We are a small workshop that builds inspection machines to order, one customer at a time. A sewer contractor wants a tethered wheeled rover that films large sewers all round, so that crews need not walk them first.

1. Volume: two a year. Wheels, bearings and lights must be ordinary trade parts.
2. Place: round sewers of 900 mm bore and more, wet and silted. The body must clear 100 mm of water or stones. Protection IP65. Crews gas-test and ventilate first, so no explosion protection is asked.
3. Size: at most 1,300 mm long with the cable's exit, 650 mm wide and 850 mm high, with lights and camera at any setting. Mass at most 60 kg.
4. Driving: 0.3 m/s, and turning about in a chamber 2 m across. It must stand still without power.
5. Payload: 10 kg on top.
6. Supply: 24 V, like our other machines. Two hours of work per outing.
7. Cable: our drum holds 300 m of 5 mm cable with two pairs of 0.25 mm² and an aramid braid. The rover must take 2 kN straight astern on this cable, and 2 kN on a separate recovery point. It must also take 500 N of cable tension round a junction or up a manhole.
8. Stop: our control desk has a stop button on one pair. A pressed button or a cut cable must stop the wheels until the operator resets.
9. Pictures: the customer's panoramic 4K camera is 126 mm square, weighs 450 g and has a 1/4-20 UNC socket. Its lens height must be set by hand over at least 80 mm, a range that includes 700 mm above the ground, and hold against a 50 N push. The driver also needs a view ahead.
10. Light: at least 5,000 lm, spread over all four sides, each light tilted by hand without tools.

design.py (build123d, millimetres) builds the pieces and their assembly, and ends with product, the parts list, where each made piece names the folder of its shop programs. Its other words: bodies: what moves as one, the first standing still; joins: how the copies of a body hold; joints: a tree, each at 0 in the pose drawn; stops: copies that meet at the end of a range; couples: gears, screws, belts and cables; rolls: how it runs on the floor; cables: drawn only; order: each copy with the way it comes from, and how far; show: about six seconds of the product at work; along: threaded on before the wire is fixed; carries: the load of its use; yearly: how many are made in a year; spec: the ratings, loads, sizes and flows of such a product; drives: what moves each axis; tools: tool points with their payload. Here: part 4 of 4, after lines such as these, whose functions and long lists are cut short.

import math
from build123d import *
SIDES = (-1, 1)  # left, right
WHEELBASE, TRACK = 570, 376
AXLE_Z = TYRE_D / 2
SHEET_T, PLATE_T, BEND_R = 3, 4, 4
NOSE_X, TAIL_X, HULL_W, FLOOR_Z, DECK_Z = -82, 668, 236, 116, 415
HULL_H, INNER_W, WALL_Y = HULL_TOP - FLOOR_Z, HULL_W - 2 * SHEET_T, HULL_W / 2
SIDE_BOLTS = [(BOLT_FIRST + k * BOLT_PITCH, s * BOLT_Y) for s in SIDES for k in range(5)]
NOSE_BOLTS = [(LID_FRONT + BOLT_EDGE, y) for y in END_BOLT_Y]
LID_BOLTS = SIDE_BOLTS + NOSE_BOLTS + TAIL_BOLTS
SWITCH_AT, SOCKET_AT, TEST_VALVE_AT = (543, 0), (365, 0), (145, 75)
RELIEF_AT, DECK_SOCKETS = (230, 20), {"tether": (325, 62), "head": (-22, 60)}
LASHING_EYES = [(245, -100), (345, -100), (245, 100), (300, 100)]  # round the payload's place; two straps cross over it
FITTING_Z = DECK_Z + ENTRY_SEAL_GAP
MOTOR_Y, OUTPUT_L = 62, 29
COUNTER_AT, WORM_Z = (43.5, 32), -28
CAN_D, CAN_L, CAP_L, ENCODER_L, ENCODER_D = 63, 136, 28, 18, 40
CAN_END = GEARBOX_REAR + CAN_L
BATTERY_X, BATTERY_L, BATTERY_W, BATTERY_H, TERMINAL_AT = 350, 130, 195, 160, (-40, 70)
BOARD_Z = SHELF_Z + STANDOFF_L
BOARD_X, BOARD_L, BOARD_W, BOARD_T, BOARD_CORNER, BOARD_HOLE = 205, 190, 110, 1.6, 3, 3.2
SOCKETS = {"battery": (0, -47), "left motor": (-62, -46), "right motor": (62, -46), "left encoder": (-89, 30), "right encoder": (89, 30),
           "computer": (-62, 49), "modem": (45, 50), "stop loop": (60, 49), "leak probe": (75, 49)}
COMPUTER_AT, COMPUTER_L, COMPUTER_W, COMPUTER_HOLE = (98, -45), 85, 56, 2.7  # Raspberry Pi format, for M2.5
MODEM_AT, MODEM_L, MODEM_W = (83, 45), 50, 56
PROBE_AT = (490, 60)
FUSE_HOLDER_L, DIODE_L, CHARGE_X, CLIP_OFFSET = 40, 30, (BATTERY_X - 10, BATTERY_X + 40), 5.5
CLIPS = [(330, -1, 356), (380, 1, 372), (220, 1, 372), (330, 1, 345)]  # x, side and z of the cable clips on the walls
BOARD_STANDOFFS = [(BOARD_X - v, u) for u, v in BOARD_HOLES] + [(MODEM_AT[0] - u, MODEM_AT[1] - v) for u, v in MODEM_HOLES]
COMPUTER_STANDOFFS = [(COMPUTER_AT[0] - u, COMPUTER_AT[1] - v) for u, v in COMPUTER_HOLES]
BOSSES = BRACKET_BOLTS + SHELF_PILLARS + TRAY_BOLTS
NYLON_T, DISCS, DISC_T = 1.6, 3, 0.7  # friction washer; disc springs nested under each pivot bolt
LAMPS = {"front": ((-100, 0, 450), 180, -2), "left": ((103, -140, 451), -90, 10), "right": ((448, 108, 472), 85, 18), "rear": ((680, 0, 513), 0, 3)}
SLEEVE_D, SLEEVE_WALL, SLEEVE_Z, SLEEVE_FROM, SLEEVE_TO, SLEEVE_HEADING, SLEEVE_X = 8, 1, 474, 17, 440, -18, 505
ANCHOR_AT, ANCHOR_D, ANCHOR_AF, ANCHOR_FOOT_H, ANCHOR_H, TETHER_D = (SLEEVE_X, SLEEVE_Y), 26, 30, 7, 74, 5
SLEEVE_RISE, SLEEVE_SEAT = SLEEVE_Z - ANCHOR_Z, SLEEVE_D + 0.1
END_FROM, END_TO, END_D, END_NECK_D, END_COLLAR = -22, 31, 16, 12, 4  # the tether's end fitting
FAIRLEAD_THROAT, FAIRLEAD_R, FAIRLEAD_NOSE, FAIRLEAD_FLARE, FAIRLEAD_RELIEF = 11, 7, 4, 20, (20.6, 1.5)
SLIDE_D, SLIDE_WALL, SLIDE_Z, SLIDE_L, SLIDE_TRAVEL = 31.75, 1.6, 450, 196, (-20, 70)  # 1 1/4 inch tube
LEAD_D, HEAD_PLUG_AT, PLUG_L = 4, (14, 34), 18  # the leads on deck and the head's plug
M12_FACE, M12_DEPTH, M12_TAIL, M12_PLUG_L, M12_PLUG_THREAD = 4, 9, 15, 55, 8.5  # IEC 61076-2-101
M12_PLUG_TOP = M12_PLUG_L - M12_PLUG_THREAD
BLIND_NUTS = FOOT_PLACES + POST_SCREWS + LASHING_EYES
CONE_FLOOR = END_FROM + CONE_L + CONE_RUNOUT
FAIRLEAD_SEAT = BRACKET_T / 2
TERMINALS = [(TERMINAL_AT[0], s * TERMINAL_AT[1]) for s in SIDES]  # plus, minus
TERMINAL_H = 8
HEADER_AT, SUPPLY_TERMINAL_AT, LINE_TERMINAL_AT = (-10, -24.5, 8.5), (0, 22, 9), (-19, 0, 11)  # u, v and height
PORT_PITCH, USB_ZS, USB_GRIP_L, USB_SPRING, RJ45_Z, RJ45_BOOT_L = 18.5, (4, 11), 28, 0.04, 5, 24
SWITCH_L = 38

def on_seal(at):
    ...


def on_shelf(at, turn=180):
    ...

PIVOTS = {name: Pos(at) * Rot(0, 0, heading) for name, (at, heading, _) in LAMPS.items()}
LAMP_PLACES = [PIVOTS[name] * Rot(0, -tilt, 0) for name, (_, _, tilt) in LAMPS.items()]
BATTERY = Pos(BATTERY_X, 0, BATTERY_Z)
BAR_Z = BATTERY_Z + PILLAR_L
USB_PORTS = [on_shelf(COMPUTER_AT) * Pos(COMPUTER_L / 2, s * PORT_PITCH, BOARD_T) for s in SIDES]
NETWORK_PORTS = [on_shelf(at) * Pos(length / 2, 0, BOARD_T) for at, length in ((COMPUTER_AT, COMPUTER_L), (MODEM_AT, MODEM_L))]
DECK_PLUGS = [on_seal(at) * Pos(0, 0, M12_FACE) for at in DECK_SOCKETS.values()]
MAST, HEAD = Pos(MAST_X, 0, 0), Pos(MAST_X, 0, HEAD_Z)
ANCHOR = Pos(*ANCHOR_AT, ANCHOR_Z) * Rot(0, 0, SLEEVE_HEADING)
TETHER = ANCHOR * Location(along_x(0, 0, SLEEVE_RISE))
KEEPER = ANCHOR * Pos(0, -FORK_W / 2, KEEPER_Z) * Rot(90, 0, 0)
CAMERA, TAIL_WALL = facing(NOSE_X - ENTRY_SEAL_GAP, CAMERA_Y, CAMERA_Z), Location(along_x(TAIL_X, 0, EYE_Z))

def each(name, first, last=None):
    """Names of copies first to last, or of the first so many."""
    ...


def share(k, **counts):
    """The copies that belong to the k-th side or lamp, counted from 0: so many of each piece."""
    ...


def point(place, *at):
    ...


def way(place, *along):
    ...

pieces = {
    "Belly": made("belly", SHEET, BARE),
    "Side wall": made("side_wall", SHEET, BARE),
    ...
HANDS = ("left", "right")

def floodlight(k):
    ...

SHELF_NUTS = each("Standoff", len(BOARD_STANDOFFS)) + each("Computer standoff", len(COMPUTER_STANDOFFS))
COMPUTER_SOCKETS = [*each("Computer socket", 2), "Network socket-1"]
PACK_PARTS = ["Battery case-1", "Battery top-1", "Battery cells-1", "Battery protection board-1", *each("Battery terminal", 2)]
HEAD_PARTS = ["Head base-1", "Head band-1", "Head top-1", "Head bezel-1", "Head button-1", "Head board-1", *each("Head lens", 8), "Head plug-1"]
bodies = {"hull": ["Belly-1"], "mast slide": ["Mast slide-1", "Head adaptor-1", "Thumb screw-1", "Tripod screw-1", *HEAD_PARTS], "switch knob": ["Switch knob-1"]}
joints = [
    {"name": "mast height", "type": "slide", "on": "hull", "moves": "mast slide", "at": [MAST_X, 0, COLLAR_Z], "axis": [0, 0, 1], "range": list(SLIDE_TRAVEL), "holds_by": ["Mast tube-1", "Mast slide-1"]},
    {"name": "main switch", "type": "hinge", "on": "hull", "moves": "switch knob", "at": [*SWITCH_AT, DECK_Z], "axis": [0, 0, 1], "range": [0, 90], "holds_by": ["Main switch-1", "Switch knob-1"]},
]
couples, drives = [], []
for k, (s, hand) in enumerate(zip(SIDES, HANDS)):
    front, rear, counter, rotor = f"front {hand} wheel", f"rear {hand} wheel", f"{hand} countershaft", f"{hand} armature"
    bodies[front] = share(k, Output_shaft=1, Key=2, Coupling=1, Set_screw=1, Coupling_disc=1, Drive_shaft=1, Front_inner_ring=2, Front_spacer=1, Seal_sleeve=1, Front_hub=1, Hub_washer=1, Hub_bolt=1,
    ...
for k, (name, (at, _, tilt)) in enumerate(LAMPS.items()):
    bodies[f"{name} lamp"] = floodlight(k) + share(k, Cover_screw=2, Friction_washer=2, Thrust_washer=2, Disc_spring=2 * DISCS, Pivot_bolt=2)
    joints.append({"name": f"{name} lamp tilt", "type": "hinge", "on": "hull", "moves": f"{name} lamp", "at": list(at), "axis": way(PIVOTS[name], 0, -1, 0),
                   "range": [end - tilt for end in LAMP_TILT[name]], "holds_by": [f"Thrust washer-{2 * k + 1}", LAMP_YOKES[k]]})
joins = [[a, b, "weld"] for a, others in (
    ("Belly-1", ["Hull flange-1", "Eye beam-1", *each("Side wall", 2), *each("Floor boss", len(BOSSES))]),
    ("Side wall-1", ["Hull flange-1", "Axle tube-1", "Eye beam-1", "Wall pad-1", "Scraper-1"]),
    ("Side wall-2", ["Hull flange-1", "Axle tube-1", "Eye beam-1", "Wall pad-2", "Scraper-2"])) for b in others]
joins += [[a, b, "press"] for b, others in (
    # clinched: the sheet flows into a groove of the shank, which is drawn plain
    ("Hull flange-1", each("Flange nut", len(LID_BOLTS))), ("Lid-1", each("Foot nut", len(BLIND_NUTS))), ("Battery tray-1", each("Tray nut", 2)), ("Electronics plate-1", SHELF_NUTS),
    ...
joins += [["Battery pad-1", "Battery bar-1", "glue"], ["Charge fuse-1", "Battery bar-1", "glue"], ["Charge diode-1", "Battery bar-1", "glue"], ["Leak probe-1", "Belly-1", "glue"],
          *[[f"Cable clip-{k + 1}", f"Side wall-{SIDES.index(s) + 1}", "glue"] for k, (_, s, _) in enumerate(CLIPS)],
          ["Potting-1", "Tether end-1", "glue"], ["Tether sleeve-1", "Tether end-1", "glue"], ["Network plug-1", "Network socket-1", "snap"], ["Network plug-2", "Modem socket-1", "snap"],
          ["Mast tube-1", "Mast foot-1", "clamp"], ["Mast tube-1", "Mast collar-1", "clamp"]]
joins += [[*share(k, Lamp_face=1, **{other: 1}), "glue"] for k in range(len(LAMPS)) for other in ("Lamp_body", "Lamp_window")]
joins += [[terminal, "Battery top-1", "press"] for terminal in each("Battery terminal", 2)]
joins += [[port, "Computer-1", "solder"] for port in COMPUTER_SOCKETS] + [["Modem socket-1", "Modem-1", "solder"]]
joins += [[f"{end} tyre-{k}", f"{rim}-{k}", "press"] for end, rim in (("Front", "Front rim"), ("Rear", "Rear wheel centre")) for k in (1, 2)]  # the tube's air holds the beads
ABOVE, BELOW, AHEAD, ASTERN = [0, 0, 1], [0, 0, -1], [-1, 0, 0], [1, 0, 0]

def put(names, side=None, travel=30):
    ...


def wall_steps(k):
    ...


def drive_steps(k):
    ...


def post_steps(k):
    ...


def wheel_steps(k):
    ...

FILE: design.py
def lamp_steps(k):
    place = list(PIVOTS.values())[k]
    ahead, sides = way(place, 1, 0, 0), [way(place, 0, s, 0) for s in SIDES]
    steps = [put(f"Lamp yoke-{k}", ahead), put(share(k - 1, Yoke_screw=2), ahead)] if k else []
    lamp = f"floodlight {k + 1}"
    steps += [{"group": lamp, "steps": [put(floodlight(k)), put(share(k, Cover_screw=2), way(LAMP_PLACES[k], -1, 0, 0), 12)]},
              put(f"@{lamp}", ahead, 60), put(share(k, Friction_washer=2, Thrust_washer=2), way(place, -1, 0, 2), 14)]
    for n, side in enumerate(sides):
        steps += [put(copy, side, 10) for copy in share(2 * k + n, Disc_spring=DISCS)] + [put(share(2 * k + n, Pivot_bolt=1), side, 25)]
    return steps


# Each pad is welded to its flat wall and machined there, before the box is welded. Gearbox bolts are tightened on the bench. The room between the two shaft seals,
# the coupling's slots and the hub's bore are packed with waterproof grease. Hub bolts and axle nuts take 20 N m, the anchor nut 60.
# Every other metal thread is set with medium threadlocker, except the lid bolts, the terminals, the pivot bolts and what a hand turns.
# The tether is threaded through fairlead, sleeve and end fitting on the bench, taped at the fitting's throat and potted with the cone upward; then it gets its plug.
# The closed hull is tested at 50 mbar of pressure and 100 of vacuum.
FORK_LIFT = ANCHOR_H - SLEEVE_RISE + END_D / 2 + 1
order = [
    put("Belly-1"), put(each("Floor boss", len(BOSSES)), ABOVE), put("Eye beam-1", AHEAD), *wall_steps(0), *wall_steps(1),
    put("Axle tube-1", [0, -1, 0], 260), put("Hull flange-1", ABOVE), put(each("Flange nut", len(LID_BOLTS)), BELOW, 10),
    *drive_steps(0), *drive_steps(1),
    put("Entry seal-1", AHEAD), put(["Nose camera-1", "Nose lens-1"], AHEAD), put("Camera nut-1", ASTERN, 15),
    put(["Eye seal-1", "Eye seal lip-1"], ASTERN), put("Recovery eye-1", ASTERN), put("Eye nut-1", AHEAD), put("Leak probe-1", ABOVE),
    {"group": "tray", "steps": [put("Battery tray-1"), put(each("Tray nut", 2), BELOW, 10)]}, put("@tray", ABOVE, 300), put(each("Tray bolt", 4), ABOVE),
    put(each("Pillar", 6), ABOVE), put(PACK_PARTS, ABOVE, 300), put("Main fuse-1", ABOVE), put("Terminal washer-1", ABOVE), put("Terminal bolt-1", ABOVE),
    {"group": "bar", "steps": [put("Battery bar-1"), put("Battery pad-1", BELOW), put(["Charge fuse-1", "Charge diode-1"], ABOVE)]}, put("@bar", ABOVE, 120),
    {"group": "shelf", "steps": [put("Electronics plate-1"), put(SHELF_NUTS, BELOW)]}, put("@shelf", ABOVE, 120), put(each("Pillar bolt", 6), ABOVE),
    put("Drive board-1", ABOVE, 120), put(["Computer-1", *COMPUTER_SOCKETS], ABOVE, 120), put(["Modem-1", "Modem socket-1"], ABOVE, 120),
    put(each("Board screw", len(BOARD_STANDOFFS)) + each("Computer screw", len(COMPUTER_STANDOFFS)), ABOVE), put(each("USB plug", 2) + each("Network plug", 2), AHEAD, 15),
    *[put(f"Cable clip-{k + 1}", [0, -s, 0], 10) for k, (_, s, _) in enumerate(CLIPS)],
    {"group": "lid", "steps": [
        put("Lid-1"), put(each("Foot nut", len(BLIND_NUTS)), BELOW, 10), put(["Small entry seal-1", *each("Entry seal", 2, 5), "Switch seal-1"], ABOVE),
        put(["Main switch-1", "Switch knob-1"], ABOVE, 60), put(["Charge socket-1", "Relief valve-1", *each("Deck socket", 2)], ABOVE), put(["Test valve-1", "Valve cap-1"], ABOVE),
        put(["Switch nut-1", *each("Socket nut", 3), "Relief nut-1", "Valve nut-1"], BELOW, 50), put("Nose yoke-1", ABOVE), put("Mast foot-1", ABOVE), put(each("Foot screw", 4), ABOVE),
        put(["Anchor seal-1", "Anchor seal lip-1"], ABOVE), put("Tether anchor-1", ABOVE, 60), put("Anchor heel-1", BELOW, 50), put("Anchor nut-1", BELOW),
        put(each("Lashing eye", len(LASHING_EYES)), ABOVE)]},
    put("Lid gasket-1", ABOVE), put(each("Lid spacer", len(LID_BOLTS)), ABOVE), put("@lid", ABOVE, 80), put(each("Lid bolt", len(SIDE_BOLTS + NOSE_BOLTS)), ABOVE),
    {"group": "tail", "steps": [put("Tail bracket-1"), put("Rear lamp arm-1", ABOVE), put(each("Arm washer", 2), BELOW), put(each("Rear arm bolt", 2), BELOW)]},
    put("@tail", ABOVE), put(each("Tail bolt", 4), ABOVE), *post_steps(0), *post_steps(1),
    {"group": "tether", "steps": [put("Tether end-1"), put("Tether sleeve-1", way(TETHER, 0, 0, 1), 20), {"put": ["Potting-1"], "in_place": "poured"}]},
    {"put": ["@tether"], "path": [[0, 0, FORK_LIFT], way(TETHER, 0, 0, 40), [0, 0, -FORK_LIFT], way(TETHER, 0, 0, 200)]},
    put("Keeper bolt-1", way(KEEPER, 0, 0, 1), 35), {"put": ["Fairlead-1"], "path": [[FAIRLEAD_NOSE + FAIRLEAD_SEAT, 0, 0], way(TETHER, 0, 0, SLEEVE_TO)]},
    put("Rear axle-1", [0, -1, 0], 400), *wheel_steps(0), *wheel_steps(1),

    *[step for k in range(len(LAMPS)) for step in lamp_steps(k)],
    put("Mast tube-1", ABOVE, 60), put(["Lever stud-1", "Clamp lever-1"], [0, -1, 0]), put("Mast collar-1", ABOVE), put("Mast slide-1", ABOVE, 140),
    put("Guide screw-1", [0, 1, 0]), put("Ring screw-1", [0, -1, 0]),
    {"group": "head", "steps": [put(HEAD_PARTS), put("Head adaptor-1", BELOW), put("Tripod screw-1", BELOW, 40)]}, put("@head", ABOVE), put("Thumb screw-1", AHEAD, 15),
    put(each("Deck plug", 2), ABOVE, 15),
]


def cable(d, finish, *points):
    """Each point is a place and a way, and the name of its body if that is not the hull."""
    return {"d": d, "finish": finish, "through": [[body[0] if body else "hull", [round(v, 2) for v in at], [round(v, 3) for v in Vector(along).normalized()]] for at, along, *body in points]}


def plugged(name, pole=0, rise=12):
    """The first two points of a lead that leaves a socket of the drive board."""
    u, v = SOCKETS[name]
    return [((BOARD_X - v, u + pole, BOARD_Z + BOARD_T + high), ABOVE) for high in (4, 4 + rise)]


def clipped(k, along):
    x, s, z = CLIPS[k]
    return (x, s * (INNER_W / 2 - CLIP_OFFSET), z), along


def backward(points):
    return [(at, [-v for v in along], *body) for at, along, *body in points[::-1]]


def motor_leads(s, hand):
    x, y, brush = CAN_END + 9, s * (MOTOR_Y + WORM_Z), CAN_D / 2 + 6.2
    over = [[*plugged(f"{hand} motor", s * pole), ((262.5, s * (62 + pole), 344), ASTERN), ((274, s * (62 + pole), 332), BELOW), ((274, s * (62 + pole), 300), BELOW)] for pole in (-2.5, 2.5)]
    return [cable(3.4, "red plastic", *over[0], ((250, s * 48, 270), (-1, -s * 0.5, -0.2)), ((x, y, AXLE_Z + brush), BELOW)),
            cable(3.4, "black plastic", *over[1], ((272, s * 64, 185), BELOW), ((245, s * 46, 140), (-1, -s * 0.6, 0)), ((x, y, AXLE_Z - brush), ABOVE)),
            cable(3, "grey plastic", *plugged(f"{hand} encoder"), ((175, s * 99.5, 343), (0, s, 0)), ((175, s * 110, 332), BELOW), ((175, s * 110, 298), BELOW), ((212, s * 72, 256), (1, -s * 0.7, -0.2)),
                  ((CAN_END + CAP_L + ENCODER_L / 2, y, AXLE_Z + ENCODER_D / 2), BELOW))]


def terminal(board, at):
    u, v, high = at
    return point(on_shelf(board), u, v, BOARD_T + high), BELOW


PLUS, MINUS = [point(BATTERY, *at, BATTERY_H + TERMINAL_H + high) for at, high in zip(TERMINALS, (17, 3))]
SWITCH_TAGS = [(SWITCH_AT[0], s * 6, FITTING_Z - SWITCH_L - 8) for s in SIDES]
USB_LEADS = [point(port, USB_GRIP_L, 0, USB_ZS[1]) for port in USB_PORTS]
PATCH_ENDS = [point(port, RJ45_BOOT_L, 0, RJ45_Z) for port in NETWORK_PORTS]
TETHER_PLUG, HEAD_LEAD_PLUG = [point(plug, 0, 0, M12_PLUG_TOP) for plug in DECK_PLUGS]
TETHER_TAIL, HEAD_LEAD_TAIL = [point(on_seal(at), 0, 0, -M12_TAIL) for at in DECK_SOCKETS.values()]
FUSE_ENDS, DIODE_ENDS = [[(x + k * length / 2, 0, BAR_Z + SHEET_T + 8) for k in SIDES] for x, length in zip(CHARGE_X, (FUSE_HOLDER_L, DIODE_L))]
COIL_AT, COIL_TOP, COIL_R, COIL_DROP = (-26, 48), 606, 9, 9  # the head's coiled lead, by quarter turns
COIL = [((COIL_AT[0] + COIL_R * math.sin(k * math.pi / 2), COIL_AT[1] - COIL_R * math.cos(k * math.pi / 2), COIL_TOP - k * COIL_DROP),
         (math.cos(k * math.pi / 2), math.sin(k * math.pi / 2), -2 * COIL_DROP / math.pi / COIL_R), "mast slide" if k < 7 else "hull") for k in range(14)]

# Rails: 24 V, 30 A from the pack through the main fuse and main switch to J1 of the drive board, plus on its pad 2;
#   10 A charge current from the deck socket through the charge diode, which keeps the socket's pins dead, and the charge fuse, 15 A, to the pack;
#   24 V motor rail behind stop relay K1; 5 V, 3 A (U11) for controller, encoders, computer (1.6 A) and, by USB, both cameras (0.9 A);
#   12 V, 1 A (U12) for the modem, the gate drivers and the current trips. Both converters lie behind F1, 3 A, and D1. The head and each floodlight have their own cells.
# Left motor: the bridge of gate drivers U3 and U4, shunt amplifier U7, trip U9, J2. Right motor: U5, U6, U8, U10, J3. Both on 2.5 mm2 cores, 8.5 A rated;
#   the controller holds 12 A, and the trip cuts at 14 by itself. The worms and shorted bridges brake.
# Encoders: J4 and J5 to the controller's interrupt pins. Computer: J6, supply and serial line. Modem: J7. Leak probe: J9. Tilt sensor: U13.
# The two-pole leads each have a plug series of their own, so none fits another's socket: modem JST VH, stop loop JST XH, leak probe JST PH.
# The tether and the head's lead end in plugs on the deck. Each lead to the lid has a loop, so that the lid lifts 150 before any is taken off.
# Stop button, at the surface, in series with 1 kilohm: the tether's second pair, by the modem's terminal to J8. Pressed, cut or shorted, it clears latch U2, which opens K1
#   and shuts both bridges off until the operator resets. The controller reads loop, latch and motor rail, and also drops K1 0.5 s after the link is lost.
cables = [
    cable(4.5, "red plastic", (PLUS, ASTERN), ((400, -85, 330), (1, -0.1, 0)), ((505, -45, 285), (1, 0.8, 0)), ((543, -6, 330), ABOVE), (SWITCH_TAGS[0], ABOVE)),
    cable(4.5, "red plastic", (SWITCH_TAGS[1], BELOW), ((543, 6, 310), BELOW), ((495, -45, 262), (-1, -1, 0)), ((440, -100, 320), (-1, -0.2, 1)), clipped(0, AHEAD), ((266, -36, 366), (-0.5, 1, 0)),
          *backward(plugged("battery", -3.6, 16))),
    cable(4.5, "black plastic", (MINUS, (0, -1, 0.3)), ((296, 30, 347), (-0.6, -0.6, 0.8)), ((272, 8, 364), (-1, -0.4, 0)), *backward(plugged("battery", 3.6, 16))),
    cable(2.6, "red plastic", ((SOCKET_AT[0], -3, FITTING_Z - 18), BELOW), ((420, -28, 358), (1, -0.2, -0.1)), ((485, -24, 338), BELOW), ((445, -8, 322), (-1, 0.3, 0)), (DIODE_ENDS[1], AHEAD)),
    cable(2.6, "red plastic", (DIODE_ENDS[0], AHEAD), (FUSE_ENDS[1], AHEAD)),
    cable(2.6, "red plastic", (FUSE_ENDS[0], AHEAD), ((302, -24, 322), (0, -1, 0.1)), (PLUS, (0, -1, 0.1))),
    cable(2.6, "black plastic", ((SOCKET_AT[0], 3, FITTING_Z - 18), BELOW), ((410, 24, 358), (1, 0.2, -0.1)), ((466, 36, 338), (0, 0.3, -1)), ((420, 58, 318), (-1, 0.3, 0)), (MINUS, AHEAD)),
    *[lead for s, hand in zip(SIDES, HANDS) for lead in motor_leads(s, hand)],
    cable(4, "grey plastic", *plugged("computer"), ((133, -42, 354), (-1, 0.9, 0)), terminal(COMPUTER_AT, HEADER_AT)),
    cable(3, "black plastic", *plugged("modem"), ((120, 32, 356), (-1, -0.3, 0)), terminal(MODEM_AT, SUPPLY_TERMINAL_AT)),
    cable(3, "yellow plastic", *plugged("stop loop"), ((130, 53, 354), (-1, -0.3, 0)), terminal(MODEM_AT, LINE_TERMINAL_AT)),
    cable(4.5, "blue plastic", (PATCH_ENDS[0], AHEAD), ((-8, 0, 305), (0, 1, 0)), (PATCH_ENDS[1], ASTERN)),
    cable(2.5, "white plastic", *plugged("leak probe"), ((190, 90, 358), (1, 0.4, 0)), clipped(3, ASTERN), ((440, 100, 290), (0.4, -0.2, -1)), ((480, 70, 190), (0.2, -0.3, -1)), ((*PROBE_AT, FLOOR_Z + SHEET_T + 10), BELOW)),
    cable(3.5, "black plastic", (point(CAMERA, 0, 0, -12), ASTERN), ((-22, 22, 340), (0.2, -1, 0)), (USB_LEADS[0], ASTERN)),
    cable(LEAD_D, "black plastic", (point(HEAD, *HEAD_PLUG_AT, -PLUG_L), BELOW, "mast slide"), *COIL, (HEAD_LEAD_PLUG, BELOW)),
    cable(LEAD_D, "black plastic", (HEAD_LEAD_TAIL, BELOW), ((-50, 20, 290), (-0.1, -1, -0.4)), ((-45, -45, 290), (0.5, -1, 0.5)), (USB_LEADS[1], ASTERN)),
    cable(TETHER_D, "#e0dcc4 plastic", (point(ANCHOR, SLEEVE_TO + 260, 0, SLEEVE_RISE - 12), way(ANCHOR, -1, 0, 0.05)),
          *[(point(TETHER, 0, 0, z), way(TETHER, 0, 0, -1)) for z in (SLEEVE_TO, CONE_FLOOR)]),
    cable(LEAD_D, "#e0dcc4 plastic", (point(TETHER, 0, 0, END_FROM), way(TETHER, 0, 0, -1)), (point(ANCHOR, END_FROM - 20, 0, SLEEVE_RISE - 20), BELOW), ((445, 66, 434), (-1, 0.2, 0)),
          ((395, 66, 450), (-1, 0, 0.7)), ((345, 62, 487), AHEAD), (TETHER_PLUG, BELOW)),
    cable(3.5, "#e0dcc4 plastic", (TETHER_TAIL, BELOW), ((370, 68, 348), ASTERN), ((440, 88, 358), (0, 1, 0.6)), clipped(1, AHEAD), clipped(2, AHEAD), ((140, 84, 372), (-1, -0.7, 0)),
          terminal(MODEM_AT, LINE_TERMINAL_AT)),
]

product = {
    "name": "Sewer inspection rover",
    "yearly": 2,
    "pieces": pieces,
    "bodies": bodies,
    "joins": joins,
    "joints": joints,
    "stops": [{"joint": "mast height", "at": end, "between": ["Mast slide-1", "Guide screw-1"]} for end in SLIDE_TRAVEL],
    "couples": couples,
    "drives": drives,
    "rolls": {"along": AHEAD, "wheels": [[f"{end} {hand} wheel", f"{end.title()} tyre-{k + 1}"] for end in ("front", "rear") for k, hand in enumerate(HANDS)]},
    "tools": [{"on": "Lid-1", "at": [WHEELBASE / 2, 0, DECK_Z], "payload_kg": 10}],
    "carries": [{"on": ["Lid-1"], "newtons": 100}],
    "cables": cables,
    "order": order,
    "show": [{"move": {"mast height": 60, "main switch": 90}, "seconds": 1.2}, {"light": True, "seconds": 0.4},
             {"move": {"left lamp tilt": 15, "right lamp tilt": -20, "rear lamp tilt": 20, "front lamp tilt": -20}, "seconds": 1.2},
             {"move": {"roll": 1300}, "seconds": 3.7, "steady": True}],
    "spec": {"grams": 47000,
             "volts": 24, "ip": 65, "run_hours": 2, "mates": [["Head base-1", "1/4-20"]],
             "loads": [{"on": "Tether end-1", "newtons": 2000, "way": way(TETHER, 0, 0, 1), "at": point(TETHER, 0, 0, 0)}, {"on": "Recovery eye-1", "newtons": 2000, "way": ASTERN},
                       # the tether round a junction, and rising in a manhole against the rear lamp: 500 N drags the rover round or lifts it
                       {"on": "Fairlead-1", "newtons": 700, "way": [-0.7, 0.7, 0]}, {"on": "Rear lamp arm-1", "newtons": 500, "way": ABOVE, "at": list(LAMPS["rear"][0])}]},
}
